**Background**

Our customers load presses and machine tools by hand, lifting parts of a few kilograms from pallets into the machine. They want a floor-mounted six-axis robot arm small enough to stand between two machines. We expect to sell 200 arms a year. The drives and motion controller stand in a separate cabinet.

**Goals**

- Carry 10 kg, gripper included, at a reach of 1110 mm from the column's axis to the wrist centre.
- Return to a taught point within ±0.05 mm.
- Turn at 250°/s or more on the three main axes and 320°/s or more on the three wrist axes.
- Turn at least 150° each way about the column.
- Hold its pose with the load when power is lost.
- Bring a 6 mm air line and at least eight signal wires to within 300 mm of the wrist centre, with no line outside the arm.

**Constraints**

- Width: at most 320 mm, with the arm pointing forward.
- Mass: at most 65 kg, the limit of the customers' workshop hoists.
- Supply: single-phase 230 V, rated power 2.5 kW.
- Environment: oil mist and dust, IP54, up to 40 °C.
- Floor side: four M12 bolts on a 205 mm square, in existing pedestals with 300 mm square tops.
- Tool side: existing grippers use six M4 screws on a 37 mm circle, an 11 mm centring spigot and a 4 mm pin on the same circle.
- Cost: parts and assembly at most €7,000 an arm without the cabinet; tooling at most €100,000 in all.

**Design reasoning**

**What 10 kg at 1110 mm asks of each joint**

I split the reach into 50 mm from the column to the shoulder axis, 550 mm of upper arm and 510 mm of forearm, whose line lies 25 mm above the elbow axis: 50 + 550 + √(510² + 25²) = 1110.6 mm. The tool face lies 90 mm beyond the wrist centre.

The worst case is the arm stretched out level. At the shoulder (J2) the load gives 10 × 9.81 × 1.15 = 113 N m. I estimate 122 N m for the arm's own weight, so J2 holds about 235 N m. The elbow (J3) holds 59 N m from the load and about 87 N m in all. More than half of J2's torque lifts the arm itself, so the links are aluminium; iron would weigh about 2.7 times as much for the same walls.

**Reducers without backlash**

The tool face is 1200 mm from the column's axis at full stretch. One arcminute of play at J1 would move it 1200 × 0.00029 = 0.35 mm, seven times the permitted error. That rules out ordinary planetary gearheads, so all six joints get strain wave units with crossed roller bearings.

With motors rated at 3000 rpm and 78% efficiency, rated output torque is 0.78 × ratio × power / 314:

- J1: 750 W, 80:1, 149 N m.
- J2: 1000 W, 120:1, 298 N m, limited by its reducer to 281, against 235 held.
- J3: 400 W, 120:1, 119 N m against 87 held.
- J4: 200 W, 50:1, 25 N m.
- J5: 100 W, 100:1, 25 N m.
- J6: 100 W, 50:1, limited by its reducer to 9 N m.

The ratios of J2, J3 and J5 allow for a real gripper, which puts the load's centre beyond the tool face. At 100 mm, J2 holds about 245 N m, J3 97 and J5 19.1. At 100:1, J2 and J3 would give 248 and 99 N m, and at 80:1 J5 would give 19.9, which would leave only 4% in hand there.

The reducers allow peaks of 304, 433, 204, 56, 29 and 23 N m. Acceleration at full reach comes from these peaks. The six motors use only three frame sizes, which helps the cost aim.

**A shoulder that fits a 320 mm gap**

J2's reducer, adapter and motor make a stack 206 mm long. Set outboard of an arm no wider than its 126 mm waist, it would make the shoulder 126 + 206 = 332 mm wide before the second cheek is counted, so that layout loses.

Instead the stack lies inside the barrel of the upper arm, and the motor rides in the arm that it lifts. The output bolts to a hub in the left cheek. On the right, a 6824 ball bearing runs on a hollow hub, and the motor's tail reaches through that hub. The shoulder is then 272 mm wide. The price is a motor enclosed in a casting, which sheds its heat less easily.

**Motors moved aside so the lines can pass**

A motor on the column's axis would be simplest, but it blocks the way for the harness. J1 therefore has a hollow reducer, with the motor 62.5 mm beside it and a one-to-one belt. At peak torque the belt pulls 304 / (80 × 0.78) / 0.0286 = 170 N. A plastic tube of 30 mm bore, fixed to the shoulder, keeps the lines off the spinning shaft.

J4 is hollow too, with its motor under the axis in the elbow. That motor crosses the J3 axis, so J3's motor sits lower in the upper arm and drives through a belt on 190 mm centres. J5's motor lies 144 mm behind its axis in the forearm, because the wrist body is filled by J6's motor.

**Cables, air and heat**

A 10 mm power trunk, an 8 mm signal trunk and a 6 mm air tube run up the column and through the hollow J2 hub. The air tube goes on to the forearm with two 6 mm cables. Each line is held on both sides of every joint that it crosses. J1 twists about 340 mm of free harness by 170°, or 500° per metre, so the cores lie loose in greased sleeves and count as wear parts. At J2 the lines lie in a slack bight in the right cheek, and a stainless shield stands between them and the motor.

The trunks end in plugs in the upper arm, and the wrist cables in plugs in the forearm, so the wrist cables can be changed without the trunks. A ten-pin socket and an air outlet sit on top of the forearm, 222 and 251 mm behind the wrist axis.

**Thirteen castings at 200 a year**

The links and covers come to thirteen different castings. If a die costs €25,000, die casting needs €325,000 of tooling; sand patterns at €4,000 need €52,000. The tooling limit decides for sand casting in A356, heat treated to T6, with bearing seats and joint faces milled. This asks for 1.1° of draft, 3 mm fillets and link walls of about 4 to 7 mm. One forearm cover fits both sides.

Hubs, adapters and the neck are turned from aluminium bar. Motor plates are cut from plate, brackets and lids from steel sheet, and clamps from acetal. The tool flange is C45 steel, because its threads see every gripper change. Motors, reducers, belts, motor pulleys, bearings, shaft seals and connectors are bought. The J5 reducer is the exception: its flat housing is made to our order.

**Keeping oil mist out**

Covers stop metal to metal and leave a 1 mm gap, in which 1.5 mm foam is squeezed by a third. A 180 × 210 mm lip seal closes the gap under the turret and runs on a hardened ring. The three idle bearings are sealed, and each reducer has its own seals.

**Assembly and service**

The base gets its reducer, belt and motor first, then the shoulder. The upper arm is lowered between the cheeks with its J2 reducer inside; the hubs and motor follow from the sides. The trunks are clamped in the shoulder before the arm goes in, and in the J2 guide after it. Elbow, forearm and wrist follow, then the brackets with their plugs, and the covers close last.

Each output is centred by its pilot and clocked by a diamond pin. The idle hubs float by 0.15 mm and are tightened last, so that they find the reducer's axis and don't fight it. Motor plates have slots for belt tension.

**Check against the brief**

- 10 kg at 1110 mm: the torque is met by calculation, on the estimated arm weight. With the load's centre 100 mm beyond the tool face, J2 holds 235 + 9.8 = 245 of 281 N m, J3 87 + 9.8 = 97 of 119 N m and J5 18.6 + 0.5 = 19.1 of 25 N m. The 0.5 is for the wrist's own weight, some 0.8 kg 65 mm ahead of the axis. The reducer maker must confirm that the units bear these torques. The tilting moments on their bearings must still be worked out, above all at J4, whose bearing alone carries the forearm and the load.
- ±0.05 mm: to be tested.
- Speed: to be tested. The axes are laid out for 360°/s at J1, just 250°/s at J2 and J3, just 320°/s at J5 and more at J4 and J6. All six motors then run above their rated 3000 rpm, those of J2 and J3 at 5000 and that of J5 at 5333; motor and reducer suppliers must confirm these speeds. Size 32 units are commonly limited to 4800 rpm with grease, which would give J2 only 4800 / 120 × 6 = 240°/s, a miss. Unless the maker allows 5000, J2 needs a 100:1 unit and a stronger motor.
- Column turn: met, ±170° against ±150°, with a buffer at 171°.
- Holding without power: met by calculation. The brakes hold 3.2 × 120 = 384 N m at J2, 156 N m at J3 and 32 N m at J5, against 245, 97 and 19.1. A broken belt at J3, J4 or J5 would defeat the brake. These belts must be tested for a reserve of strength at peak torque and get a fixed renewal interval, and the manual must have the arm propped before anyone works under it or on a belt.
- Air and signals: met, one 6 mm line and ten wires, all inside, at most √(251² + 76²) = 262 of 300 mm from the wrist centre.
- Width: met, 272 of 320 mm.
- Mass: met at a design mass of 55 of 65 kg, to be weighed.
- Supply: 230 V is met. The motor ratings add up to 2.55 kW before losses, so 2.5 kW holds only as an average over the cycle, which the controller must limit; to be tested.
- IP54 and 40 °C: to be tested, above all J2's enclosed motor, which needs 245 / 298 = 82% of its rated torque to hold the arm at full stretch. Its heat balance must be worked out first, and may call for a larger motor.
- Floor and tool faces: met, with four 13.5 mm holes on a 205 mm square, and six M4 threads and a 4 mm pin hole on a 37 mm circle round an 11 mm bore. The 240 mm foot fits the 300 mm pedestal; the rear box and its connector overhang it at the back.
- Cost: not costed, so neither €7,000 an arm nor €100,000 of tooling is shown; both need quotes before release. Sand castings, three motor frames and the shared forearm cover serve it; the special J5 reducer works against it.

Four more weak spots stay open. The end stops catch a sinking or jogged arm, not a crash at full speed, so the controller must slow each axis near its limits. The cabinet therefore gets a safety-rated monitor that cuts the drives and sets the brakes if this slowing fails, and no arm may ship without it; it may call for dearer encoders. Tests at full load must show that the brakes alone then stop each axis short of its buffer. J1's motor comes out from below, so the arm must leave its pedestal for that. The lid over the shoulder's cable clamp lies only 380 − 93.5 − 271 = 15.5 mm under the upper arm's barrel, so I expect that renewing the trunks means lifting the upper arm out. We have yet to ask the customers whether they can do these two jobs; if not, base and shoulder need side openings. The thick places in shoulder, upper arm and elbow may hold shrinkage voids, so the first castings are X-rayed, and the foundry changes its feeders or chills until they are sound.

design.py (build123d, millimetres) builds the pieces and their assembly, and ends with product, the parts list, where each made piece names the folder of its shop programs. Its other words: bodies: what moves as one, the first standing still; joins: how the copies of a body hold; joints: a tree, each at 0 in the pose drawn; couples: gears, screws, belts and cables; cables: drawn only; order: each copy with the way it comes from, and how far; show: about six seconds of the product at work; stands: false if it is held, hung or bolted down; mounted: what a wall, door or bench holds; yearly: how many are made in a year; spec: the ratings, loads, sizes and flows of such a product; drives: what moves each axis; tools: tool points with their payload. Part 1 of 5:

FILE: design.py
import functools
import math
from collections import namedtuple

from build123d import *


# ================================================================ axes (the robot faces -x; its left is -y)
J2_X, J2_Z = -50, 380
ARM_LENGTH, ELBOW_RISE, FOREARM_LENGTH, FLANGE_REACH = 550, 25, 510, 90
LEAN = 2
J3_X, J3_Z = J2_X - ARM_LENGTH * math.sin(math.radians(LEAN)), J2_Z + ARM_LENGTH * math.cos(math.radians(LEAN))
J5_X, J5_Z = J3_X - FOREARM_LENGTH, J3_Z + ELBOW_RISE
ARM = Pos(J2_X, 0, J2_Z) * Rot(0, -LEAN, 0)  # the upper arm is drawn about J2,
ELBOW = Pos(J3_X, 0, J3_Z)  # the elbow and the neck about J3,
FORE = Pos(J5_X, 0, J5_Z)  # the forearm and the wrist about J5
DRAFT = math.tan(math.radians(1.1))  # on all cast walls
CAST_FILLET = 3
GASKET, FOAM, LAND, REBATE, COVER_WALL = 1, 1.5, {3: 5, 4: 7, 5: 9}, 3.5, 3.5  # covers stop on lands round their screws and squeeze the foam by a third
PX, NX, PY, NY, PZ, NZ = (1, 0, 0), (-1, 0, 0), (0, 1, 0), (0, -1, 0), (0, 0, 1), (0, 0, -1)

# ================================================================ bought drive parts
Motor = namedtuple("Motor", "watts side corner pilot pilot_h pcd screw flange shaft shaft_l end_screw key key_top stator brake brake_d encoder encoder_d plug grams")
M80 = Motor(750, 80, 104, 70, 3, 90, 6, 8, 19, 35, 6, 6, 12, 72, 32, 74, 24, 66, (9, 12, 18), 2800)  # faces: 80, 60 and 40 servo frames
M60 = Motor(400, 60, 80, 50, 3, 70, 5, 7, 14, 30, 5, 5, 9, 68, 30, 56, 22, 54, (8, 11, 16), 1480)
M40 = Motor(100, 40, 54, 30, 2.5, 46, 4, 5, 8, 20, 3, 3, 5.2, 52, 25, 38, 18, 38, (5.5, 7, 12), 620)
M80_LONG, M60_SHORT = M80._replace(watts=1000, stator=82, grams=3250), M60._replace(watts=200, stator=50, grams=1150)
Unit = namedtuple("Unit", "size ratio od flange pcd n screw body face out_d out_t out_pcd out_n out_m lid feed grams dowel")  # strain wave units
Dowel = namedtuple("Dowel", "d length sunk pcd angle shank")  # clocks what is bolted to an output
Hollow = namedtuple("Hollow", "end bore shaft d pcd screw")  # a hollow input; the others are a motor's shaft, or a stub like it
UNIT1 = Unit(32, 80, 147, 11, 132, 12, 5, 115, 25, 97, 16, 72, 12, 5, (115, 32.5), Hollow(39.5, 36, 44, 54, 45, 4), (2500, 750, 90, 620), Dowel(5, 16, 8, 72, 15, 4))
UNIT2 = Unit(32, 120, 138, 12, 125, 12, 6, 113, 57, 78, 20, 55, 8, 10, (100, 2), M80, (2050, 660, 100, 390), Dowel(5, 16, 8, 55, 22.5, 4))
UNIT3 = Unit(25, 120, 107, 10, 96, 10, 5, 86, 46, 58, 16, 42, 8, 8, (84, 3.5), M60, (1100, 300, 55, 210), Dowel(5, 16, 8, 22, -22.5, 4))
UNIT4 = Unit(20, 50, 95, 8, 84, 12, 3, 74, 19, 62, 12, 46, 8, 4, (74, 25.5), Hollow(31.5, 21, 26, 34, 27.5, 3), (800, 240, 40, 190), Dowel(4, 12, 6, 46, 22.5, 3))
UNIT5 = Unit(17, 100, 63, 5, 56, 8, 3, 50, 26, 38, 10, 25, 6, 4, (48, 0.5), M40, (150, 85, 22, 70), Dowel(3, 10, 5, 31, 30, 2.5))  # a flat unit, housed to the robot maker's order
UNIT6 = Unit(14, 50, 73, 8, 65, 12, 3, 56, 34, 31, 13, 23, 6, 4, (40, 2), M40, (390, 75, 16, 40), Dowel(3, 8, 5, 23, 30, 2.5))
STUB3, STUB5, UNIT_STEP, RUN = 19, 13, 4, 0.1  # input stubs; the output stands proud of the housing; play inside bought units
SHAFT_STEP, SHAFT_SEAT, JOURNAL = 2, 0.5, 5  # a pulley seats on a step of its shaft, this far out of the housing; the inner journal of an input shaft
Belt = namedtuple("Belt", "pitch teeth centres width rim set_screw")  # HTD round teeth; both pulleys of a stage are alike
BELT1, BELT3, BELT4, BELT5 = Belt(5, 36, 62.5, 12, 62, (5, 10)), Belt(5, 24, 190, 9, 42, (4, 6)), Belt(3, 40, 42, 9, 42, (4, 6)), Belt(3, 32, 144, 9, 35, (3, 6))
PULLEY_FLANGE, RING_PULLEY1, RING_PULLEY4 = 1, (60, 16), (42, 11.5)  # collar and length of the pulleys on the hollow inputs
Tooth = namedtuple("Tooth", "drop back root deep flank tip")  # pitch line over the tips, back of the belt; the groove's root radius, depth, flank angle and tip radius
HTD = {5: Tooth(0.57, 1.2, 1.55, 2.15, 6, 0.5), 3: Tooth(0.38, 0.9, 1.02, 1.25, 8, 0.25)}  # grooves for HTD 5M and 3M belts; the 3M root is 0.07 larger, for a 2 mm cutter
BEARING2, BEARING3, BEARING5 = (120, 150, 16), (60, 78, 10), (35, 47, 7)  # 6824, 6812 and 6807
J1_SEAL, SEAL_RING_BORE = (180, 210, 15), 172
STOP_M, STOP_L, SLEEVE, SLEEVE_GRIP = {1: 12, 3: 8}, {1: 16, 3: 12}, {1: 3, 3: 1.5}, 0.4  # stops of J1 and J3: the head of a screw in a sleeve
Groove = namedtuple("Groove", "r middle half deep")  # stops of J4 and J5: a pin in an arc groove; J6 has no lead through it, and needs none
J4_STOP, J5_STOP, GROOVE_WIDE, STOP_PIN = Groove(51.5, -90, 163, 6.5), Groove(33.5, 0, 120, 4.5), 8, (6, 16)  # they meet at 164 and 121.7 degrees
STOP_PIN_HOLE, M6_OVER = 5.98, 0.01  # a stop pin is an m6 dowel, pressed into an undersize reamed hole
SHANK_OVER, DIAMOND_PLAY, DIAMOND_FLANK = 0.02, 0.02, 30  # an output's diamond pin: on its s6 shank, off its f7 head, and its relief
PITCH = {3: 0.5, 4: 0.7, 5: 0.8, 6: 1, 8: 1.25, 10: 1.5, 12: 1.75}
CLEARANCE = {3: 3.4, 4: 4.5, 5: 5.5, 6: 6.6, 8: 9, 10: 11}
HEAD, SOCKET_AF = {3: 5.5, 4: 7, 5: 8.5, 6: 10, 8: 13, 10: 16, 12: 18}, {3: 2.5, 4: 3, 5: 4, 6: 5, 8: 6, 10: 8, 12: 10}
WASHER = {4: (4.3, 9, 0.8), 5: (5.3, 15, 1)}  # over slots: ISO 7089 M4 and ISO 7093 M5
LEAD = 0.5  # lead-in on bores and spigots
PLAY, WIDE_PLAY, BOND = 0.04, 0.15, 0.03  # off a spigot's diameter, and off one that floats or is over 100; round a bearing that is set in retaining compound
CLOSE = 0.02  # on each pilot between a motor and a cup unit: 0.02 off centre in all, where the unit's Oldham coupling takes 0.045
WAY_PLAY = 0.1  # off the spigot of the J2 adapter in the arm; the idle hub, which is tightened last, floats by more
SLIP, FLOAT, SMALL_CORD = 0.03, 1.2, 1.5  # an idle bearing slides on its journal, and an O-ring fills the gap to the shoulder
Run = namedtuple("Run", "d grommet bore clamp guide")  # a line of the main harness, and where it lies in the base grommet, the J1 tube, the turret clamp and the J2 guide
POWER_RUN, SIGNAL_RUN, AIR_RUN = TRUNKS = Run(10, (6, -1), (6, -6.5), 11, 5.5), Run(8, (-4, -7), (-3, -2), 0.5, -5.5), Run(6, (-8, 4), (-9, 3), -8, -14.5)
EARTH_RUN, GRIP = Run(3, (0, 10), (-12, -4), -14.5, None), 0.4  # each line has its own way in a clamp, this much smaller than itself
Series = namedtuple("Series", "pitch rating rim high socket nose plug entry")  # wire-to-wire connectors with two rows: width over the outer contacts, height, length of the socket and of its nose, of the plug and of its entry
MINI_FIT, MICRO_FIT = Series(4.2, "13 A 600 V", 7.4, 11.6, 24, 11, 19.6, 9.6), Series(3, "5 A 250 V", 3.85, 7, 17, 7, 14, 6)
Pair = namedtuple("Pair", "series ways grams")  # a motor and its brake take 6 ways, an encoder 7
PAIRS = {"Arm power": Pair(MINI_FIT, 6, 5), "Hand power": Pair(MICRO_FIT, 6, 1.5), "Encoder": Pair(MICRO_FIT, 8, 2), "User wire": Pair(MICRO_FIT, 10, 2.5), "Wrist power": Pair(MICRO_FIT, 12, 3), "Wrist signal": Pair(MICRO_FIT, 24, 5.5)}
WING, LATCH, SHROUD, BARB = (2, 4), (3, 4), 0.8, 0.6  # how far a socket's snap wings stand out, and their width; width of the catch, and of the latch; wall and spring arms; what they hook by

# An outline is a list of circles (u, v, radius), taken anticlockwise like a belt; a negative radius is a hollow.
# ================================================================ base
FOOT, FOOT_T, FOOT_R, FOOT_PITCH, FOOT_HOLE, FOOT_PIN, FOOT_PIN_AT = 240, 20, 19, 205, 13.5, 8, (108, 76)
FOOT_RELIEF = (130, 2)  # the foot stands on four corner pads
DRUM_R, DRUM_LOW_R, SEAM_Z, SEAM_GAP, DRUM_FILLET = 117.5, 119, 194, 2, 12
BOX_W, BOX_X, BOX_BACK, BOX_LOW, BOX_TOP, BOX_BEVEL, BOX_WALL = 158, FOOT / 2, 180, 6, 177, 22, 4
DRUM_WALL, DECK_Z, J1_SEAT, FLOOR_Z, FLOOR_D, FLOOR_T, FLOOR_PCD = 7, 187, 204, 5.5, 229, 3, 208
J1_MOTOR_Z, J1_PLATE_T, J1_POSTS, POST_R = 135, 8, [(-54, 49), (-36, 58)], 8
J1_BELT_Z, J1_TUBE, J1_TUBE_LOW = 155, (34, 30, 54, 46, 3), 131
COLLAR_BORE, GROMMET = 156, (32, 36, 1.5)  # the grommet's hole and lips
BASE_BRACKET, BASE_BRACKET_HOLES, BASE_BRACKET_T = (-34, 34, 12, 68), [(28, 16.5), (-28, 16.5)], 3  # carries the grommet
BOX_SCREWS = [(70, 14), (70, 92), (45, 166)]
PANEL, PANEL_T, PANEL_WINDOW = (-75.5, 75.5, 9, 97.5), 2.5, (-70, 70, 23, 84)
SOCKET_Z, SOCKET, SOCKET_CUT, SOCKET_HOLES, HOOD_BACK = 46, (140, 43, 120, 28), (112, 35), (130, 32), 268  # size 24B housing
AIR_IN, EARTH = (-20, 74.5), (50, 16)
BOARD, BOARD_Z, BOARD_PITCH, STANDOFF = (96, 44, 1.6), 130, (88, 36), (4.2, 8, 5.5)  # standoff: across, long, depth of its thread
HATCH, HATCH_WINDOW, HATCH_PITCH, HATCH_BOSS = (-66, 66, 99.5, 160.5), (-51, 51, 106, 154), (120, 36), 11  # the board comes out with the hatch
J1_STOP_X, J1_STOP_LOW, J1_STOP_BOSS, J1_STOP_ROOT = 132, 178.5, 12.5, 26  # on a lug of the base; it is met at 171 degrees

# ================================================================ shoulder
CHEEK_IN, CHEEK_SEAM, CHEEK_OUT, CHEEK_BEVEL, CHEEK_R, CHEEK_STEP = 79.5, 112, 136, 21, 96, 246
SLOT_FLOOR, TURRET_R = 271, 118
CHIN_X, CHIN_SLOPE = -82, 20  # the floor falls toward the chin, so that the arm meets its buffer first
CHEEK = [(J2_X, J2_Z, CHEEK_R), (-167, 279, -58), (-113, 150, 34), (150, 150, 34), (302, 402, -250)]
BULB = [(230, 0, TURRET_R), (242, -1.5, 122), (254, -4.5, 130), (266, -8, 137.5), (280, -11.5, 143.5), (296, -15, 148), (316, -19.5, 154), (340, -25, 162.5), (370, -32, 174)]  # z, centre, radius
J1_LUG_W, J1_LUG_R, J1_LUG_TOP, J1_LUG_BLEND = 18, 134, 213, [(-124, 0), (-120, -1.2), (-117.5, -3.5), (-112, -7)]
TURRET_PLUG = (-72, 243)
SHOULDER_WALL, CHEEK_FLOOR, HUB_SEAT, HUB_TOP, HUB_PAD_R = 6.5, 87, 95, 104, 78
PLATE_TOP, PLATE_T, LID_AT, LID_HOLE, LID_D, LID_PCD, LID_T = 240, 14, (-2, 6.5), 106, 126, 116, 2
TURRET_WAY, TURRET_CLAMP = Rot(0, 0, 15), (46.5, 40, 12)  # the harness leaves J1 this way; the clamp's distance, hole pitch and half height
OUT_HUB, IDLE_HUB2 = (100, 132, 116), (126, 150, 138, 114)  # spigot, flange, bolt circle, bore
CHEEK_SCREW_R, CHEEK_SCREWS_LOW, TURRET_EARTH = 60, [(-66, 296), (56, 287)], 165  # the two low bosses stand outside the sweep of the harness
J2_STOPS, J2_STOP_Y, J2_BUFFER, J2_BLOCK = (111, -77), -71.5, (13, 8, 4, 10), (7, 11, 22)  # degrees from upright; buffer and its stud; each block is set back for its buffer
CHEEK_SINK, CORNER_SINK, HOLE_CAP, PRY_NOTCH = 9, 19, (8, 3), (3, 1.5)  # three screws of a cheek cover lie under flush caps, each with a notch for a blade, the fourth deep in its rear bevel
LINER, LINER_T, LEDGE, HARNESS_EDGE = [(-6, 298, 32), (28, 302, 10), (6, 385, 10), (-85, 385, 10), (-85, 352, 10)], 0.5, (6, 7), 5  # the foil on which the harness slides; the wall under a cover's seat; the radius of the cast edges that the harness passes

# ================================================================ upper arm
BARREL_R, BARREL_Y, WAIST_Y, HEAD_Y, ARM_SEAM, FORK_Y, ARM_EDGE, PRONG_R = 93.5, 77.5, 63, 118, 98, 74, 10, 63
ARM_SIDE = [(0, 0, 92), (-604, 300, 700), (0, ARM_LENGTH, PRONG_R), (-751.5, 395, -700)]
ARM_FLANK = [(WAIST_Y + 45, 255, -45), (HEAD_Y - 18, 329, 18)]
FORK_FLOOR, FORK_R, SCOOP_TIP, SCOOP_TOP, SCOOP_DEPTH = 432, 52, 318, 486, 84
J2_LUG_D, J2_LUG = 19, (-75, 68)
ARM_SCREWS = [(-54.5, 529), (-47, 446), (-47, 323), (59.5, 527), (71.5, 446), (86, 323)]
ARM_PLUGS, J3_STOPS = [(-43, 258), (80, 258)], [(-10, -68.5), (20, -64)]
ARM_WALL, J2_FACE, ADAPTER2_T, BULKHEAD_T, J2_WAY, BARREL_ROOM = 6, -78, 8, 15, 112, 172
GUIDE, GUIDE_WEB, GUIDE_LENGTH, GUIDE_PCD = (112, 108, 84), 16, 42, 94  # the J2 cable guide: outside, bore of its sleeve, and width between its ears
GUIDE_FLAT, GUIDE_POST, SHIELD, SHIELD_PITCH = 44, (5, 8, 70, 8), (54, 44, 2), 45  # the lines lie beyond this flat, under a shield that stands 2 off the motor
PRONG_SEAT, J3_MOTOR_SEAT, J3_MOTOR_U, J3_PLATE_T, J3_BELT_Y, J3_SLOTS = 84, 82, 33, 6, -106, (39.5, 18)
J3_SEAT_T, ARM_BOSS_R, COVER_BOSS_R = 7.5, 3.8, 4.5  # the motor's seat and the arm's screw bosses freeze with the wall that feeds them
J3_MOTOR_W = ARM_LENGTH - math.sqrt(BELT3.centres ** 2 - J3_MOTOR_U ** 2)
IDLE_HUB3, IDLE_HUB3_T = (64, 84, 74, 52), 5
ARM_BRACKET, ARM_BRACKET_HOLES, JUNCTION_W, JUNCTION_Y, ARM_ROWS = (-38, 74, 317, 456), [(-32, 402), (68, 402)], 388, 52, (70, 98)  # the face with the sockets, the tongue under it, and the two rows
BRACKET_T, BRACKET_R, BRACKET_LIP = 2, 2, 7.5  # sheet, inner radius of a bend, and the edge beyond a row of sockets

# ================================================================ elbow and neck
TUBE_R, ELBOW_FRONT, ELBOW_BACK, ELBOW_Y, ELBOW_BARREL_R, CAP_BACK, ELBOW_WALL, BELLY_WALL = 58.5, -110, 50, 72, 59, 77, 5, 4
CHIN = [(ELBOW_FRONT, -33.5, 0.552), (-104, -36, 0.57), (-98, -42, 0.62), (-92, -49, 0.7), (-86, -53, 0.8), (-80, -54.5, 0.88), (-74, -54.5, 0.92), (-68, -54.5, 0.92)]  # x, lowest z, fullness
ELBOW_LUGS, ELBOW_LUG_R, ELBOW_LUG_D = (-30, 17.5, 241), 67, 12  # degrees down from straight ahead
NECK_LENGTH, NECK_GAP = 72, 1
J4_BULKHEAD, J4_WEB, J4_PLATE_T, J4_BELT_X, J4_TUBE, J3_WALL = 12, (-67, -61, -59), 6, -72.5, (19, 16, 34, 27, 2.5), 9
J4_SCREWS, CAP_SCREWS = [(36, -35), (36, 8), (29.5, 52), (-29.5, 52)], [(0, 77), (47, -24), (-47, -24)]
J4_FORK, CLIP_POST, POST, CLIP = 23, (29, 36.5), (4, 7, 40, 6), (12.5, 12, 1.4, 14.5)  # half gap of the motor plate; thread, flats, length and stud of the post; bore, width, band and reach of the clip
NECK_SKIRT, NECK_WEB, NECK_PCD, NECK_SPIGOT, NECK_POCKET = 98, 9, 88, (108, 3), 52

# ================================================================ forearm and wrist
FOREARM_BACK = FOREARM_LENGTH + ELBOW_FRONT - NECK_GAP - NECK_LENGTH - 0.5
NOSE_R, FORE_SEAM, FORE_OUT, PRONG_Y, ROOT_X, FORE_COVER_END, FORE_WALL = 42.5, 52, 71, 41, 80, 290, 4.5
FORE_ROWS = [(-48, 36.5, 1.2), (-10, 41.3, 1.2), (27, 46.3, 1.2), (65, 51.3, 1.2), (102, 55.2, 1.5), (140, 57, 2), (177, 56.5, 3), (215, 54, 4.5), (252, 49, 8.5), (290, 37, 20.5)]  # x, half height at the edge, crown
ROOT_LIP = (65, 38.5, 48)  # the root of the fork leans forward above and below: its edge, and where the slope begins and ends
FORE_BOW = (146, 57, 700)  # edge of the covers: its crest, half height and radius
FORE_SCREWS = [(-36.5, 0), (42, 42.5), (42, -42.5), (158, 50.5), (158, -50.5), (256, 41.5), (256, -41.5)]
OUTLET, OUTLET_Z, OUTLET_T, OUTLET_SCREWS, USER_X, AIR_X = (200, 260, -16, 16), 61, 4, (34, 22), 222, 251
J5_SEAT, J5_MOTOR_SEAT, J5_PLATE_T, J5_BELT_Y, J5_SLOTS, FORE_ROOM_Y, FORE_WAY = 48, 46, 5, -60, (13, 29), 40, 60
IDLE_HUB5, IDLE_HUB5_T, ROOT_LID = (38, 56, 47, 29), 3, (76, 68, 1.5)
FORE_BRACKET_Y, FORE_BRACKET, FORE_BRACKET_HOLES, FORE_ROW, FORE_SLOT = 34, (196, 244, 271, 41), [(205, 36), (205, -36)], 46, (224, 254, 10, 22)  # the J5 branches pass through two slots
WRIST_R, WRIST_Y, WRIST_FACE, ADAPTER6_T, J6_TURN = 41.5, 39.5, 36, 9, 15
TAIL_R, TAIL_X, TAIL_BEVEL, TAIL_ROOM = 34, 71, 7.5, 59
WRIST_ROOM, WRIST_ROOM_END, WRIST_FLAT, WRIST_CORNER = 57, 32, 21.5, 8.5  # milled round the J6 motor and its tie, with a flat that runs past the seat of the J5 unit
TOOL_D, TOOL_T, TOOL_PCD, TOOL_BORE, TOOL_THREAD = 45, 13, 37, (11, 7), 8  # tool face: six M4, an 11 H7 bore and a 4 H7 pin hole
MARK, MARK_L, TAG, PRONG_TOP = 0.8, 11, (9, 14, 0.6), 43  # zero marks: depth and length; the plates on the right side; where the J5 line lies
TIE, TIE_AT, TIED_LEAD = (3.6, 1.1), {4: 9, 6: 7}, {4: 5, 6: 4}  # a cable tie holds a motor's leads on its brake, this far behind the stator
WRIST_LEAD = 6  # the two cables from the arm to the forearm
Clamp = namedtuple("Clamp", "pitch ways")  # of its screws; the place of each line, and its diameter
CLAMP_TRUNK, CLAMP_BIG, CLAMP_SMALL = Clamp(62, {-20: SIGNAL_RUN.d, 0: AIR_RUN.d, 20: POWER_RUN.d}), Clamp(48, {-17: WRIST_LEAD, -8.5: TIED_LEAD[4], 0: AIR_RUN.d, 8.5: TIED_LEAD[4], 17: WRIST_LEAD}), Clamp(20, {-3: TIED_LEAD[6], 3: TIED_LEAD[6]})
TRUNK_CLAMP, ARM_CLAMP, FORE_CLAMP_X, J4_CLAMP = (18, 324), (18, 446), 66, (264, 0)
Lead = namedtuple("Lead", "pair at")  # the connector of a lead, and its place in its row
INNER_ROW = {"J2 encoder": Lead("Encoder", -15), "J3 encoder": Lead("Encoder", 5), "J3 power": Lead("Arm power", 27), "J2 power": Lead("Arm power", 50)}
OUTER_ROW = {"wrist signal": Lead("Wrist signal", -14), "J4 encoder": Lead("Encoder", 18), "J4 power": Lead("Hand power", 37), "wrist power": Lead("Wrist power", 59)}
FOREARM_ROW = {"J6 power": Lead("Hand power", -21), "J6 encoder": Lead("Encoder", -2), "user": Lead("User wire", 20)}


# ================================================================ helpers for shapes
def tangents(circles, inset=0.0):
    """For each circle of an outline: where the line comes in, the middle of its arc, and where the line leaves."""
    rings = [(u, v, r - inset) for u, v, r in circles]
    ways = [math.atan2(b[1] - a[1], b[0] - a[0]) - math.acos((a[2] - b[2]) / math.dist(a[:2], b[:2])) for a, b in zip(rings, rings[1:] + rings[:1])]
    arcs = []
    for (u, v, r), enter, leave in zip(rings, ways[-1:] + ways, ways):
        turn = (leave - enter) % math.tau if r > 0 else -((enter - leave) % math.tau)
        arcs.append([(u + r * math.cos(enter + f * turn), v + r * math.sin(enter + f * turn)) for f in (0, 0.5, 1)])
    return arcs


def outline(circles, inset=0.0, plane=Plane.XY):
    arcs = [[plane.from_local_coords(p) for p in arc] for arc in tangents(circles, inset)]
    return Face(Wire([e for a, b in zip(arcs, arcs[1:] + arcs[:1]) for e in (Edge.make_three_point_arc(*a), Edge.make_line(a[2], b[0]))]))


def oblong(u0, u1, v0, v1, r):
    return [(u1 - r, v0 + r, r), (u1 - r, v1 - r, r), (u0 + r, v1 - r, r), (u0 + r, v0 + r, r)]


def both(half):
    """An outline from its right half, given upward."""
    return half + [(-u, v, r) for u, v, r in half[::-1]]


def level(z):
    return Plane.XY.offset(z)


def side(y):
    """The plane at y, with u along x and v along z."""
    return Plane.XZ.offset(-y)


def across(x):
    """The plane at x, with u along y and v along z."""
    return Plane.YZ.offset(x)


def slab(circles, planes, a, b, inset=0.0):
    """An outline extruded from one plane of a family to another."""
    return Solid.extrude(outline(circles, inset, planes(a)), planes(b).origin - planes(a).origin)


def stack(circles, planes, levels):
    """An outline lofted through (place, inset)."""
    return Solid.make_loft([outline(circles, inset, planes(at)).outer_wire() for at, inset in levels], True)


def drafted(circles, half, inset=0.0):
    return stack(circles, side, [(y, inset + DRAFT * abs(y)) for y in (-half, 0, half)])


def block(x0, x1, y0, y1, z0, z1):
    return Solid.make_box(abs(x1 - x0), abs(y1 - y0), abs(z1 - z0), Plane((min(x0, x1), min(y0, y1), min(z0, z1))))


def frame(origin, axis, x_dir=None):
    return Plane(origin, x_dir or (PY if abs(axis[0]) > 0.9 else PX), axis).location


def along_x(y=0.0, z=0.0):
    return frame((0, y, z), PX)


def along_y(x=0.0, z=0.0):
    return frame((x, 0, z), PY)


def half_section(profile):
    """The sketch of a profile of (diameter, z)."""
    return Face(Wire.make_polygon([(d / 2, 0, z) for d, z in profile]))


def turned(profile, at=Location()):
    return Solid.revolve(half_section(profile), 360, Axis.Z).moved(at)


def blended(profile, corners, at=Location(), r=CAST_FILLET):
    """A turned shape of a casting, with the corners in a slice of its profile rounded."""
    face = half_section(profile)
    points = [v for v in face.vertices() if any(math.dist((2 * v.X, v.Z), p) < 0.01 for p in profile[corners])]
    return Solid.revolve(face.fillet_2d(r, points), 360, Axis.Z).moved(at)


def stepped(start, outside, inside, lead=LEAD):
    """The profile of a turned piece from its steps (diameter, z where it ends), with a lead-in on every outer corner."""
    run = lambda steps: [p for (d, z), low in zip(steps, [start] + [z for _, z in steps]) for p in ((d, low), (d, z))]
    sharp, profile = run(outside) + run(inside)[::-1], []
    for a, (d, z), b in zip(sharp[-1:] + sharp, sharp, sharp[1:] + sharp[:1]):
        outer = (d - a[0]) * (b[1] - z) - (z - a[1]) * (b[0] - d) > 0
        toward = lambda p: (d + math.copysign(2 * lead, p[0] - d) * (p[0] != d), z + math.copysign(lead, p[1] - z) * (p[1] != z))
        profile += [toward(a), toward(b)] if outer else [(d, z)]
    return profile


def rod(d, z0, z1, at=Location(), end_d=None):
    return turned([(0, z0), (d, z0), (end_d or d, z1), (0, z1)], at)


def barrel(r, half):
    """A drum about y with draft from its middle."""
    end = 2 * (r - DRAFT * half)
    return turned([(0, -half), (end, -half), (2 * r, 0), (end, half), (0, half)], along_y())


def ring(pcd, count, start=0.0, centre=(0, 0)):
    return [(centre[0] + pcd / 2 * math.cos(a), centre[1] + pcd / 2 * math.sin(a)) for a in (math.radians(start + 360 * k / count) for k in range(count))]


def grid(wide, high, centre=(0, 0)):
    return [(centre[0] + s * wide / 2, centre[1] + t * high / 2) for s, t in ((1, 1), (-1, 1), (-1, -1), (1, -1))]


def paired(points):
    return [(s * u, v) for u, v in points for s in (1, -1)]


def on(plane, points):
    return [plane.from_local_coords(p) for p in points]


def mark(start, way, out, run_out=1):
    """A zero line: a vee that runs from a seam."""
    return Solid.extrude(Face(Wire.make_polygon([(-run_out, -2 * MARK, MARK), (-run_out, 0, -MARK), (-run_out, 2 * MARK, MARK)])), (MARK_L + run_out, 0, 0)).moved(frame(start, out, way))


def groove_arc(stop):
    """Start, middle and end of a stop groove."""
    return [ring(2 * stop.r, 1, stop.middle + k * stop.half)[0] for k in (-1, 0, 1)]


def stop_groove(stop, plane):
    with BuildSketch(plane) as groove:
        SlotArc(Edge.make_three_point_arc(*groove_arc(stop)), GROOVE_WIDE)
    return groove.sketch


def dowel_at(unit, way=1):
    """way: -1 where the output is seen from its face's far side."""
    return ring(unit.dowel.pcd, 1, way * unit.dowel.angle)


def rim_of(shape, plane, thick):
    """What a plane cuts from a shape, as a flat piece on z = 0."""
    face = max(shape.intersect(Face.make_rect(2000, 2000, plane)).faces(), key=lambda f: f.area)
    return Solid.extrude(plane.to_local_coords(face), (0, 0, thick))


# ================================================================ holes: steps are (diameter, depth from the face), "out" is the way to the tool
Holes = namedtuple("Holes", "kind points out steps pitch cone", defaults=(0, 0))
TIP = math.tan(math.radians(20))  # point of a 140 degree drill


def tapped(points, out, m, deep, pitch=None):
    pitch = pitch or PITCH[m]
    return Holes("tapped", points, out, [(m, deep), (m - pitch, deep + 3.6 * pitch)], pitch)


def tapped_through(points, out, m, thick, pitch=None):
    return Holes("tapped through", points, out, [(m, thick)], pitch or PITCH[m])


def drilled(points, out, d, thick, sink=None, cone=0):
    return Holes("drilled", points, out, [sink, (d, thick)] if sink else [(d, thick)], 0, cone)


def reamed(points, out, d, deep, through=False):
    return Holes("reamed through" if through else "reamed", points, out, [(d, deep)] if through else [(d, deep), (d - 0.2, deep + 1)])


def bored(point, out, *steps):
    return Holes("bored", [Vector(point)], out, list(steps), 0, LEAD)


def spotted(points, out, d, deep):
    """Flat seats, sunk from the given points."""
    return Holes("spotted", points, out, [(d, deep)])


def cutters(*tables):
    """The solids that these holes take away."""
    solids = []
    for holes in (h for table in tables for h in (table.values() if isinstance(table, dict) else [table])):
        first = holes.steps[0][0]
        mouth = first + 2 * holes.cone if holes.kind == "bored" else holes.cone
        profile, top = ([(0, 0.1), (mouth + 0.2, 0.1)], (mouth - first) / 2) if mouth else ([(0, 0.1)], -0.1)
        for d, deep in holes.steps:
            profile, top = profile + [(d, -top), (d, -deep)], deep
        profile.append((0, -deep - (d / 2 * TIP if holes.kind in ("tapped", "reamed") else 0)))
        solids += [turned(profile, frame(p, holes.out)) for p in holes.points]
    return solids


def drill(part, *tables):
    """Cuts holes set by set, as the steps of some lie in others."""
    for holes in (h for table in tables for h in table.values()):
        part = part.cut(*cutters(holes))
    return part


def slots(points, d, travel, angle, thick):
    """Slots through a plate that lies on z = 0."""
    du, dv = travel * math.cos(math.radians(angle)), travel * math.sin(math.radians(angle))
    return [slab([(u - du, v - dv, d / 2), (u + du, v + dv, d / 2)], level, -1, thick + 1) for u, v in points]


# ================================================================ base
BOX_OUTLINE = both([(BOX_W / 2 - 6.5, BOX_LOW + 8, 8), (BOX_W / 2 - 8, BOX_TOP - BOX_BEVEL - 3, 8), (BOX_W / 2 - BOX_BEVEL - 3, BOX_TOP - 8, 8)])
FLOOR_SCREWS = ring(FLOOR_PCD, 4, 45)
POSTS = [(x, s * y) for x, y in J1_POSTS for s in (1, -1)]
BASE_HOLES = {
    "recess": bored((0, 0, 0), NZ, (FLOOR_D, FLOOR_Z)),
    "foot": drilled(on(level(0), grid(FOOT_PITCH, FOOT_PITCH)), NZ, FOOT_HOLE, FOOT_T),  # M12 on a 205 square
    "pins": reamed(on(level(0), [(-FOOT_PIN_AT[0], s * FOOT_PIN_AT[1]) for s in (1, -1)]), NZ, FOOT_PIN, 12),
    "floor": tapped(on(level(FLOOR_Z), FLOOR_SCREWS), NZ, 4, 8.5),
    "posts": tapped(on(level(J1_MOTOR_Z + J1_PLATE_T), POSTS), NZ, 5, 12),
    "washers": spotted(on(level(FOOT_T), grid(FOOT_PITCH, FOOT_PITCH)), PZ, 26, 1.5),
    "unit": bored((0, 0, J1_SEAT), PZ, (UNIT1.body + PLAY, J1_SEAT - DECK_Z + 4)),
    "flange": tapped(on(level(J1_SEAT), ring(UNIT1.pcd, UNIT1.n)), PZ, UNIT1.screw, 10),
    "box": tapped(on(across(BOX_X), paired(BOX_SCREWS)), PX, 5, 10.5),
    "earth": tapped(on(across(BOX_X), [EARTH]), PX, 4, 8),
    "bracket": tapped(on(across(BOX_X), BASE_BRACKET_HOLES), PX, 4, 7.5),
    "stop": tapped_through([Vector(J1_STOP_X, 0, SEAM_Z)], PZ, STOP_M[1], SEAM_Z - J1_STOP_LOW),
}
SEAL_TOP = SEAM_Z + SEAM_GAP + 1 + J1_SEAL[2]
COLLAR_D = SEAL_RING_BORE - 2 * BOND
COLLAR = [(0, SEAM_Z - 1), (COLLAR_D, SEAM_Z - 1), (COLLAR_D, SEAL_TOP - 1), (COLLAR_D - 2, SEAL_TOP), (COLLAR_BORE, SEAL_TOP), (COLLAR_BORE, J1_SEAT), (0, J1_SEAT)]
STOP_LUG = [(J1_STOP_X, 0, J1_STOP_BOSS), (100, J1_STOP_ROOT, 5), (100, -J1_STOP_ROOT, 5)]


@functools.cache
def base_drum(low_r=DRUM_LOW_R, top_r=DRUM_R, top=SEAM_Z, edge=LEAD):
    """The drum with its fillet, before it is trimmed to the foot."""
    with BuildPart() as drum:
        with BuildSketch(Plane.XZ):
            with BuildLine():
                Polyline((low_r, FOOT_T + DRUM_FILLET), (top_r, top), (0, top), (0, FOOT_T - 2), (low_r + DRUM_FILLET, FOOT_T - 2), (low_r + DRUM_FILLET, FOOT_T))
                RadiusArc((low_r + DRUM_FILLET, FOOT_T), (low_r, FOOT_T + DRUM_FILLET), DRUM_FILLET)
            make_face()
            if edge:
                chamfer(vertices().group_by(Axis.Y)[-1].sort_by(Axis.X)[-1], edge)
        revolve(axis=Axis.Z)
    return drum.part


@functools.cache
def base_room():
    inner = 2 * (DRUM_R - DRUM_WALL)
    with BuildPart() as room:
        add(blended([(0, -1), (inner + 2, -1), (inner, DECK_Z), (0, DECK_Z)], slice(2, 3), r=6))
        add(slab(BOX_OUTLINE, across, 60, BOX_X + 5, 7.5) - block(0, 200, -90, 90, 0, FOOT_T + 1))  # the way to the rear box
        add([slab([(y, z, 6), (y * 1.2, z + 8 * (z > 100), 7)], across, 92, BOX_X + 6) for y, z in paired(BOX_SCREWS[1:])], mode=Mode.SUBTRACT)
        add([slab([(x, y, 6), (1.1 * x, 1.1 * y, 9)], level, -2, FOOT_T) for x, y in FLOOR_SCREWS], mode=Mode.SUBTRACT)
        add([slab([(x, s * y, POST_R) for x, y in J1_POSTS], level, J1_MOTOR_Z + J1_PLATE_T, DECK_Z + 1) for s in (1, -1)], mode=Mode.SUBTRACT)
    return room.part


def base_mark():
    return mark((0, -DRUM_R, SEAM_Z), NZ, NY)


@functools.cache
def make_base():
    with BuildPart() as base:
        add(base_drum())
        add(block(-FOOT / 2, FOOT / 2, -FOOT / 2, FOOT / 2, 0, SEAM_Z), mode=Mode.INTERSECT)
        with BuildSketch():
            RectangleRounded(FOOT, FOOT, FOOT_R)
        extrude(amount=FOOT_T)
        with BuildSketch():
            Rectangle(FOOT_RELIEF[0], 2 * FOOT)
            Rectangle(2 * FOOT, FOOT_RELIEF[0])
        extrude(amount=FOOT_RELIEF[1], mode=Mode.SUBTRACT)
        add(slab(BOX_OUTLINE, across, 60, BOX_X))  # seat of the rear box
        add(turned(COLLAR))  # carries the seal ring
        add(slab(STOP_LUG, level, BOX_TOP - 1, SEAM_Z) - block(BOX_X, BOX_BACK, -BOX_W, BOX_W, 0, J1_STOP_LOW))  # reaches over the rear box
        add([base_room(), base_mark()], mode=Mode.SUBTRACT)
    return drill(base.part, BASE_HOLES)


BOX_FRONT = BOX_X + GASKET
BOARD_POINTS, HATCH_SCREWS = grid(*BOARD_PITCH, (0, BOARD_Z)), grid(*HATCH_PITCH, (0, BOARD_Z))
BOARD_X = BOX_BACK + PANEL_T - STANDOFF[1]
BOX_HOLES = {
    "screws": drilled(on(across(BOX_X), paired(BOX_SCREWS)), NX, CLEARANCE[5], BOX_BACK - BOX_X),
    "hatch": tapped(on(across(BOX_BACK), HATCH_SCREWS), PX, 4, 6.5),
}


def box_boss(y, z, x0, x1):
    """A screw column, tied to the wall next to it."""
    toward = (0, 6) if z > BOX_TOP - BOX_BEVEL else (3, -2) if z < FOOT_T else (4, 0)
    with BuildPart() as boss:
        add(stack([(y, z, 6.5), (y + math.copysign(toward[0], y), z + toward[1], 6.5)], across, [(x0, 0), (x1, -0.2)]))
        add(slab(BOX_OUTLINE, across, x0, x1, 2.5), mode=Mode.INTERSECT)
    return boss.part


def box_lean(x):
    return DRAFT * (x - BOX_FRONT)


@functools.cache
def box_dome(front=BOX_FRONT, back=BOX_BACK):
    return stack(BOX_OUTLINE, across, [(front, box_lean(front)), (BOX_BACK - 2, box_lean(BOX_BACK - 2)), (back, box_lean(BOX_BACK) + back - BOX_BACK + 2)])


@functools.cache
def box_hollow():
    floor, front = BOX_BACK - BOX_WALL, BOX_FRONT - 4
    with BuildPart() as hollow:
        add(stack(BOX_OUTLINE, across, [(front, BOX_WALL), (floor - 2, BOX_WALL + box_lean(floor)), (floor, BOX_WALL + box_lean(floor) + 2)]))
        add([box_boss(y, z, front - 1, floor + 1) for y, z in paired(BOX_SCREWS)], mode=Mode.SUBTRACT)
        add([rod(8.5, BOX_BACK - HATCH_BOSS, floor + 1, along_x(y, z), 9.5) for y, z in HATCH_SCREWS], mode=Mode.SUBTRACT)
        add([stack(oblong(*window, 5), across, [(floor - 3, 0), (BOX_BACK + 8, 0.3)]) for window in (PANEL_WINDOW, HATCH_WINDOW)])
    return hollow.part


def rebate(window, plane=Plane.XY):
    """The seat of a gasket round a window in the back."""
    return outline(oblong(*window, 5), -REBATE, plane)


def make_rear_box():
    with BuildPart() as box:
        add(box_dome())
        add(box_hollow(), mode=Mode.SUBTRACT)
        add([rod(LAND[5], BOX_X, BOX_FRONT, along_x(y, z)) for y, z in paired(BOX_SCREWS)])
        extrude([rebate(window, across(BOX_BACK)) for window in (PANEL_WINDOW, HATCH_WINDOW)], GASKET, dir=NX, mode=Mode.SUBTRACT)
    return drill(box.part, BOX_HOLES)


# ================================================================ shoulder
J1_FACE = J1_SEAT + UNIT1.face
TURRET_Z = SEAM_Z + SEAM_GAP
J2_CENTRE = (J2_X, J2_Z)
CHEEK_SCREWS_TOP = ring(2 * CHEEK_SCREW_R, 4, 45, J2_CENTRE)[:2]
TURRET_RUN = PLATE_TOP + TURRET_CLAMP[2]
TURRET_CLAMP_AT = TURRET_WAY * Pos(0, TURRET_CLAMP[0], TURRET_RUN)


def j2_stop_at(s, angle):
    """The face of a stop block, looking toward the lug that meets it; s is 1 for the forward stop."""
    lug = math.degrees(math.atan2(-J2_LUG[0], J2_LUG[1]))
    return Pos(J2_X, 0, J2_Z) * Rot(0, -angle - s * lug, 0) * frame((-s * (J2_LUG_D / 2 + J2_BUFFER[1]), J2_STOP_Y, math.hypot(*J2_LUG)), (s, 0, 0), PZ)


J2_STOP_AT = [j2_stop_at(s, angle) for s, angle in zip((1, -1), J2_STOPS)]
SHOULDER_HOLES = {
    "seal": bored((0, 0, TURRET_Z), NZ, (J1_SEAL[1], SEAL_TOP - TURRET_Z)),
    "pilot": bored((0, 0, J1_FACE - 3), NZ, (UNIT1.out_d + PLAY, 3), (J1_TUBE[0] + 0.2, PLATE_TOP - J1_FACE + 3)),
    "output": drilled(on(level(J1_FACE), ring(UNIT1.out_pcd, UNIT1.out_n)), NZ, CLEARANCE[5], PLATE_TOP - J1_FACE),
    "dowel": reamed(on(level(J1_FACE), dowel_at(UNIT1)), NZ, UNIT1.dowel.shank, PLATE_TOP - J1_FACE, True),
    "tube": tapped_through(on(level(J1_FACE), ring(J1_TUBE[3], 3, 30)), NZ, 3, PLATE_TOP - J1_FACE),
    "lid seat": spotted(on(level(SLOT_FLOOR), [LID_AT]), PZ, LID_D + 1, LID_T),
    "lid": tapped_through(on(level(SLOT_FLOOR - LID_T), ring(LID_PCD, 4, 45, LID_AT)), PZ, 3, 7),
    "earth": tapped(on(level(PLATE_TOP), ring(UNIT1.out_pcd, 1, TURRET_EARTH)), PZ, 4, 6),
    "clamp": tapped([(TURRET_CLAMP_AT * Pos(s * TURRET_CLAMP[1] / 2, 0, -TURRET_CLAMP[2])).position for s in (1, -1)], PZ, 3, 7),
    **{f"{way} stop": tapped([at.position], tuple(Plane(at).z_dir), J2_BUFFER[2], J2_BUFFER[3] + 1) for way, at in zip(("forward", "backward"), J2_STOP_AT)},
    "left bore": bored((J2_X, -HUB_SEAT, J2_Z), NY, (OUT_HUB[0], HUB_SEAT - CHEEK_IN)),
    "left hub": tapped_through(on(side(-HUB_SEAT), ring(OUT_HUB[2], 12, 0, J2_CENTRE)), NY, 6, HUB_SEAT - CHEEK_IN),
    "left cover": tapped(on(side(-HUB_TOP), CHEEK_SCREWS_LOW), NY, 4, 8.5),
    "right bore": bored((J2_X, HUB_SEAT, J2_Z), PY, (IDLE_HUB2[0], HUB_SEAT - CHEEK_IN)),
    "right hub": tapped_through(on(side(HUB_SEAT), ring(IDLE_HUB2[2], 8, 22.5, J2_CENTRE)), PY, 5, HUB_SEAT - CHEEK_IN),
    "right cover": tapped(on(side(HUB_TOP), CHEEK_SCREWS_LOW), PY, 4, 8.5),
    "plug seat": spotted(on(side(110), [TURRET_PLUG]), PY, 12, 20),
    "plug": tapped_through(on(side(90), [TURRET_PLUG]), PY, 10, 20),
}


@functools.cache
def shoulder_skin(inset=0.0):
    """Turret and cheeks with their covers, before the slot is cut."""
    rim = DRAFT * CHEEK_SEAM
    levels = [(0, 0), (CHEEK_SEAM + 3 - 0.4 * inset, rim), (CHEEK_OUT - inset, rim + CHEEK_BEVEL - 0.6 * inset)]
    circle = lambda z, x, r: Wire.make_circle(r - 1.15 * inset, Plane((x, 0, z), NX, PZ))
    with BuildPart() as bulb:
        add(Solid.make_loft([circle(*row) for row in BULB]))
        add(Solid.extrude(Face(circle(*BULB[0])), (0, 0, TURRET_Z - BULB[0][0])))
        add(Solid.extrude(Face(circle(*BULB[-1])), (0, 0, 150)))
    with BuildPart() as skin:
        add(stack(CHEEK, side, [(-y, i + inset) for y, i in levels[:0:-1]] + [(y, i + inset) for y, i in levels]))
        fillet([e for e in skin.edges() if abs(abs(e.center().Y) - CHEEK_OUT + inset) < 0.01], 12 - inset)
        add(bulb.part, mode=Mode.INTERSECT)
    return skin.part


def slot_prism(half, drop=0.0):
    """What lies over the floor of the slot, or over a level under it."""
    floor = SLOT_FLOOR - drop
    with BuildPart() as prism:
        with BuildSketch(Plane.XZ):
            Polygon((CHIN_X, floor), (200, floor), (200, 600), (-200, 600), (-200, floor - (200 + CHIN_X) * math.tan(math.radians(CHIN_SLOPE))), align=None)
        extrude(amount=half, both=True)
    return prism.part


def shoulder_slot():
    """The gap between the cheeks; the two J2 stop blocks stand in it, on the left cheek."""
    inner, outer, long = J2_BLOCK
    section = lambda s: oblong(-inner, outer, *sorted((-s * J2_BUFFER[0] / 2, s * 14)), 2)
    return slot_prism(CHEEK_IN).cut(*(at * slab(section(s), level, -long, 0) for s, at in zip((1, -1), J2_STOP_AT)))


def shoulder_lug():
    """The square J1 lug, blended into the turret."""
    half, top = J1_LUG_W / 2 - 2, J1_LUG_TOP - 2
    section = [(half, TURRET_Z - 5, 2), (half, top, 2), (0, top + 0.2, 2), (-half, top, 2), (-half, TURRET_Z - 5, 2)]
    return stack(section, across, [(-J1_LUG_R - 1, 0), *J1_LUG_BLEND]) & drafted(oblong(-J1_LUG_R, -100, TURRET_Z + 0.3, 300, 2), 20)


def shoulder_marks(run_out=1):
    """Zero lines of J1 on the skirt, and of J2 on the right cheek."""
    return [mark((0, -TURRET_R, TURRET_Z), PZ, NY, run_out), mark((J2_X - CHEEK_R + DRAFT * (CHEEK_IN + MARK_L / 2), CHEEK_IN, J2_Z), PY, NX, run_out)]


@functools.cache
def shoulder_room():
    """The cable room under the slot, and a pocket in each cheek."""
    inner = shoulder_skin(SHOULDER_WALL)
    pad = [(0, HUB_SEAT), (2 * HUB_PAD_R, HUB_SEAT), (2 * HUB_PAD_R, CHEEK_FLOOR), (2 * HUB_PAD_R + 8, CHEEK_FLOOR), (2 * HUB_PAD_R + 8, CHEEK_IN), (0, CHEEK_IN)]
    walls, ledge = slot_prism(CHEEK_FLOOR, SHOULDER_WALL), (CHEEK_SEAM - LEDGE[0], CHEEK_STEP + LEDGE[1])
    walls = walls.fillet(HARNESS_EDGE, [e for e in walls.edges() if abs(e.center().Y) > 1 and e.center().Z < SLOT_FLOOR])
    half = [(ledge[0], PLATE_TOP), ledge, (150, ledge[1]), (150, 600)]
    with BuildPart() as room:
        with BuildSketch(Plane.YZ):
            Polygon(*half, *[(-y, z) for y, z in half[::-1]], align=None)
            fillet([v for v in vertices() if math.dist((abs(v.X), v.Y), ledge) < 0.01], HARNESS_EDGE)
        extrude(amount=200, both=True)
        add(walls, mode=Mode.SUBTRACT)
        add(inner, mode=Mode.INTERSECT)
        add([blended(pad, slice(2, 3), frame((J2_X, 0, J2_Z), way)) for way in (PY, NY)], mode=Mode.SUBTRACT)
        add([rod(12, s * CHEEK_IN, s * HUB_TOP, along_y(x, z)) for x, z in CHEEK_SCREWS_LOW for s in (1, -1)], mode=Mode.SUBTRACT)
        add(rod(18, 72, 110, along_y(*TURRET_PLUG)), mode=Mode.SUBTRACT)
        add(rod(LID_D + 6, SLOT_FLOOR - LID_T - 7, SLOT_FLOOR, Pos(*LID_AT)), mode=Mode.SUBTRACT)
        add(rod(LID_HOLE, PLATE_TOP + 5, SLOT_FLOOR + 1, Pos(*LID_AT)))
    return room.part


def shoulder_skirt():
    """The room over the J1 unit, under the plate that carries the whole arm."""
    return blended([(0, TURRET_Z - 1), (J1_SEAL[1] - 8, TURRET_Z - 1), (J1_SEAL[1] - 8, PLATE_TOP - PLATE_T), (0, PLATE_TOP - PLATE_T)], slice(2, 3), r=8)


@functools.cache
def make_shoulder():
    with BuildPart() as shoulder:
        add(shoulder_skin())
        add(shoulder_lug())
        add([block(-200, 200, s * CHEEK_SEAM, s * 150, CHEEK_STEP, 600) for s in (1, -1)], mode=Mode.SUBTRACT)  # seats of the covers
        add([shoulder_slot(), shoulder_skirt(), *shoulder_marks()], mode=Mode.SUBTRACT)
        add(shoulder_room(), mode=Mode.SUBTRACT)
    return drill(shoulder.part, SHOULDER_HOLES)


*CHEEK_SCREWS, CORNER_SCREW = CHEEK_SCREWS_TOP + CHEEK_SCREWS_LOW

def cheek_cover_holes(s):
    sunk = lambda points, deep: drilled(on(side(s * CHEEK_OUT), points), (0, s, 0), CLEARANCE[4], CHEEK_OUT - HUB_TOP, sink=(HOLE_CAP[0], deep))
    return {"notches": spotted(on(side(s * CHEEK_OUT), [(x, z - HOLE_CAP[0] / 2 - 0.5) for x, z in CHEEK_SCREWS]), (0, s, 0), *PRY_NOTCH),
            "screws": sunk(CHEEK_SCREWS, CHEEK_SINK), "corner screw": sunk([CORNER_SCREW], CORNER_SINK)}


@functools.cache
def cheek_dome(stock=0.0):
    """The right cheek cover, solid."""
    with BuildPart() as dome:
        add(shoulder_skin())
        add(stack(oblong(-200, 200, CHEEK_STEP + 0.5, 600, 5), side, [(CHEEK_SEAM + GASKET - stock, -DRAFT * stock), (140, 0.6)]), mode=Mode.INTERSECT)
    return dome.part


def cheek_bosses(stock=0.0):
    corner = rod(12, HUB_TOP - stock, CHEEK_OUT, along_y(*CORNER_SCREW), 16) & shoulder_skin(1.5)
    return [rod(9.5, HUB_TOP - stock, CHEEK_OUT - 2.5, along_y(x, z), 15) for x, z in CHEEK_SCREWS] + [corner]


@functools.cache
def cheek_hollow(stock=0.0):
    with BuildPart() as hollow:
        add(shoulder_skin(COVER_WALL))
        add(stack(oblong(-200, 200, CHEEK_STEP + 0.5 + COVER_WALL, 600, 5), side, [(HUB_TOP - 12, 0), (140, 1)]), mode=Mode.INTERSECT)
        add(cheek_bosses(stock), mode=Mode.SUBTRACT)
    return hollow.part


@functools.cache
def cheek_shell():
    with BuildPart() as cover:
        add(cheek_dome())
        add(cheek_hollow(), mode=Mode.SUBTRACT)
        add(cheek_bosses())
    return cover.part


def make_right_cheek_cover():
    with BuildPart() as cover:
        add(cheek_shell())
    return drill(cover.part, cheek_cover_holes(1))


def make_left_cheek_cover():
    with BuildPart() as cover:
        add(mirror(cheek_shell(), Plane.XZ, mode=Mode.PRIVATE))
    return drill(cover.part, cheek_cover_holes(-1))


@functools.cache
def make_cheek_gasket():
    with BuildPart() as band:
        add(shoulder_skin())
        add(block(-200, 200, 100, 120, CHEEK_STEP + 0.5, 600), mode=Mode.INTERSECT)
        add(shoulder_skin(SHOULDER_WALL) & block(-200, 200, 90, 130, CHEEK_STEP + LEDGE[1], 600), mode=Mode.SUBTRACT)
    with BuildPart() as gasket:
        add(rim_of(band.part, side(CHEEK_SEAM + GASKET), FOAM))
    return gasket.part


# ================================================================ upper arm
J2_FLANGE = J2_FACE + UNIT2.face  # where the unit meets its adapter
J2_SEAT = J2_FLANGE + ADAPTER2_T
J3_CENTRE, J3_MOTOR = (0, ARM_LENGTH), (J3_MOTOR_U, J3_MOTOR_W)
J3_PLATE_SCREWS = grid(2 * J3_SLOTS[0], 2 * J3_SLOTS[1], J3_MOTOR)
J3_STOP_POINTS = [(u, ARM_LENGTH + w) for u, w in J3_STOPS]
ARM_HOLES = {
    "unit": bored((0, J2_SEAT - 16, 0), NY, (UNIT2.od + 1, 16), (J2_WAY, 16 + BULKHEAD_T)),  # the way centres the adapter, and is cut in line with the bearing seat
    "flange": tapped_through(on(side(J2_SEAT), ring(UNIT2.pcd, UNIT2.n)), NY, UNIT2.screw, BULKHEAD_T),
    "J3 unit": bored((0, -PRONG_SEAT, ARM_LENGTH), NY, (UNIT3.body + PLAY, PRONG_SEAT - FORK_Y)),
    "J3 flange": tapped_through(on(side(-PRONG_SEAT), ring(UNIT3.pcd, UNIT3.n, 0, J3_CENTRE)), NY, UNIT3.screw, PRONG_SEAT - FORK_Y),
    "J3 plate": tapped_through(on(side(-J3_MOTOR_SEAT), J3_PLATE_SCREWS), NY, 4, J3_SEAT_T),
    "left cover": tapped(on(side(-ARM_SEAM), ARM_SCREWS), NY, 3, 7.5),
    "bearing": bored((0, BARREL_Y, 0), PY, (BEARING2[1] + BOND, BEARING2[2] + 0.5)),
    "J3 hub": bored((0, PRONG_SEAT, ARM_LENGTH), PY, (IDLE_HUB3[0], PRONG_SEAT - FORK_Y)),
    "J3 hub screws": tapped_through(on(side(PRONG_SEAT), ring(IDLE_HUB3[2], 6, 0, J3_CENTRE)), PY, 4, PRONG_SEAT - FORK_Y),
    "stops": tapped_through(on(side(FORK_Y + STOP_L[3]), J3_STOP_POINTS), PY, STOP_M[3], STOP_L[3]),
    "bracket": tapped(on(side(PRONG_SEAT), ARM_BRACKET_HOLES), PY, 4, 8.5),
    "right cover": tapped(on(side(ARM_SEAM), ARM_SCREWS), PY, 3, 7.5),
    "plugs": tapped_through(on(side(WAIST_Y + 1), ARM_PLUGS), PY, 8, 15),  # threads for the transport eyes
}


@functools.cache
def arm_skin(inset=0.0):
    """Waist and head of the upper arm with its covers."""
    with BuildPart() as skin:
        add(drafted(ARM_SIDE, HEAD_Y + 5, inset))
        add(slab(both([(WAIST_Y - 20, -100, 20), *ARM_FLANK, (HEAD_Y - 20, 640, 20)]), across, -150, 150, inset), mode=Mode.INTERSECT)
        rims = [e for f in skin.faces() if abs(f.normal_at().Y) > 0.3 for e in f.edges()]
        fillet([e for e in rims if sum(e.is_same(k) for k in rims) == 1], ARM_EDGE - inset)
    return skin.part


@functools.cache
def arm_fork(grow=0.0):
    """The gap between the prongs, and the scoop below it."""
    def scoop(z, half, depth, front=-54):
        keel = [(front - 14, -half - 3), (front + 0.2 * depth, -0.9 * half), (front + 0.72 * depth, -0.52 * half), (front + depth, 0)]
        points = [Vector(x + grow * (k > 1), s * (y - grow * (k < 3)), z) for s, way in ((1, list(enumerate(keel))), (-1, list(enumerate(keel))[-2::-1])) for k, (x, y) in way]
        return Wire([Edge.make_spline(points, parameters=list(range(7))), Edge.make_line(points[-1], points[0])])
    with BuildPart() as gap:
        add(slab(oblong(-FORK_Y, FORK_Y, FORK_FLOOR, 700, FORK_R), across, -150, 150, -grow))
        add(Solid.make_loft([scoop(SCOOP_TIP - grow, 2, 1, -57), scoop(SCOOP_TOP, FORK_Y - 3.5, SCOOP_DEPTH)], True))
        if not grow:  # flat seats for the J3 stops
            add([rod(HEAD[STOP_M[3]] + 5, FORK_Y - 10, FORK_Y, along_y(*p)) for p in J3_STOP_POINTS])
    return gap.part


def arm_marks(run_out=1):
    """The J3 zero line, and the seats of the J2 and J3 plates."""
    return [mark((DRAFT * 80 - PRONG_R, -FORK_Y, ARM_LENGTH), NY, NX, run_out), block(-100, 2.5 - BARREL_R, BARREL_Y - TAG[0] - 1, 90, -TAG[1] / 2 - 1, TAG[1] / 2 + 1),
            block(-PRONG_R, 2.5 - PRONG_R, FORK_Y - 3, FORK_Y + TAG[0] + 1, ARM_LENGTH - TAG[1] / 2 - 1, ARM_LENGTH + TAG[1] / 2 + 1)]


@functools.cache
def arm_room():
    wall = J2_SEAT + BULKHEAD_T
    seat = BARREL_Y - BEARING2[2] - 0.5
    with BuildPart() as room:
        add(arm_skin(ARM_WALL))
        add(arm_fork(ARM_WALL + 1), mode=Mode.SUBTRACT)
        add([rod(BARREL_ROOM + 12, -90, wall, along_y()), rod(BARREL_ROOM + 12, seat - 6, 90, along_y())], mode=Mode.SUBTRACT)
        add(rod(BARREL_ROOM, wall, seat - 6, along_y()))
        add(rod(BEARING2[1] - 7, seat - 7, BARREL_Y + 1, along_y()))
        add(slab(oblong(-12, 100, J3_MOTOR_W - 45, J3_MOTOR_W + 75, 8), side, -J3_MOTOR_SEAT, J3_SEAT_T - J3_MOTOR_SEAT), mode=Mode.SUBTRACT)  # seat of the J3 motor
        add(slab(oblong(J3_MOTOR_U - 32.5, J3_MOTOR_U + 32.5, J3_MOTOR_W - 34, J3_MOTOR_W + 41, 4), side, -J3_MOTOR_SEAT - 1, 12 - J3_MOTOR_SEAT))
        add([rod(UNIT3.od, -PRONG_SEAT, -FORK_Y, along_y(*J3_CENTRE)), rod(IDLE_HUB3[1] + 4, FORK_Y, PRONG_SEAT, along_y(*J3_CENTRE))], mode=Mode.SUBTRACT)
        add(slab([(*p, STOP_M[3] + 0.5) for p in J3_STOP_POINTS], side, FORK_Y, FORK_Y + STOP_L[3]), mode=Mode.SUBTRACT)
        add([slab([(u, w, 6), (u + math.copysign(18, u), w, 6)], side, PRONG_SEAT - 14, PRONG_SEAT) for u, w in ARM_BRACKET_HOLES], mode=Mode.SUBTRACT)
        add([arm_boss(u, w, s * (ARM_SEAM - 19), s * HEAD_Y) for u, w in ARM_SCREWS for s in (1, -1)], mode=Mode.SUBTRACT)
        add([rod(16, WAIST_Y - 14, WAIST_Y, along_y(u, w)) for u, w in ARM_PLUGS], mode=Mode.SUBTRACT)
    return room.part


def arm_boss(u, w, y0, y1, r=ARM_BOSS_R, taper=0.0):
    return stack([(u, w, r), (u + math.copysign(6, u), w, r)], side, [(y0, 0), (y1, -taper)])


def arm_lugs():
    """They meet the forward and the backward stop, and are tied to the barrel."""
    u, w = J2_LUG
    return [stack([(s * u, w, J2_LUG_D / 2), (0.88 * s * u, 0.88 * w, J2_LUG_D / 2)], side, [(12 - WAIST_Y, 0), (1 - BARREL_Y, 1)]) for s in (1, -1)]


def barrel_pocket():
    """The room round the J2 unit."""
    return blended([(0, -BARREL_Y - 1), (BARREL_ROOM - 2, -BARREL_Y - 1), (BARREL_ROOM - 2, J2_SEAT), (UNIT2.od + 18, J2_SEAT), (UNIT2.od + 12, J2_SEAT - 16), (0, J2_SEAT - 16)], slice(2, 4), along_y())


@functools.cache
def make_upper_arm():
    with BuildPart() as arm:
        add(arm_skin())
        add([block(-200, 200, s * ARM_SEAM, s * 150, 0, 700) for s in (1, -1)], mode=Mode.SUBTRACT)  # seats of the covers
        add(arm_fork(), mode=Mode.SUBTRACT)
        add(barrel(BARREL_R, BARREL_Y))
        add(arm_lugs())
        add(arm_room(), mode=Mode.SUBTRACT)
        add([barrel_pocket(), *arm_marks()], mode=Mode.SUBTRACT)
    return drill(arm.part, ARM_HOLES)


ARM_SINK = HEAD_Y - 7  # where the cover screws bear


def arm_cover_holes(s):
    return {"screws": drilled(on(side(s * HEAD_Y), ARM_SCREWS), (0, s, 0), CLEARANCE[3], HEAD_Y - ARM_SEAM, sink=(6, HEAD_Y - ARM_SINK))}


def arm_dome(stock=0.0):
    """The right cover of the upper arm, solid."""
    return arm_skin() & block(-200, 200, ARM_SEAM + GASKET - stock, 150, 0, 700)


@functools.cache
def arm_hollow():
    with BuildPart() as hollow:
        add(arm_skin(COVER_WALL))
        add([arm_boss(u, w, ARM_SEAM - 5, HEAD_Y, ARM_BOSS_R if w > 500 else COVER_BOSS_R, 0.5) for u, w in ARM_SCREWS], mode=Mode.SUBTRACT)
    return hollow.part
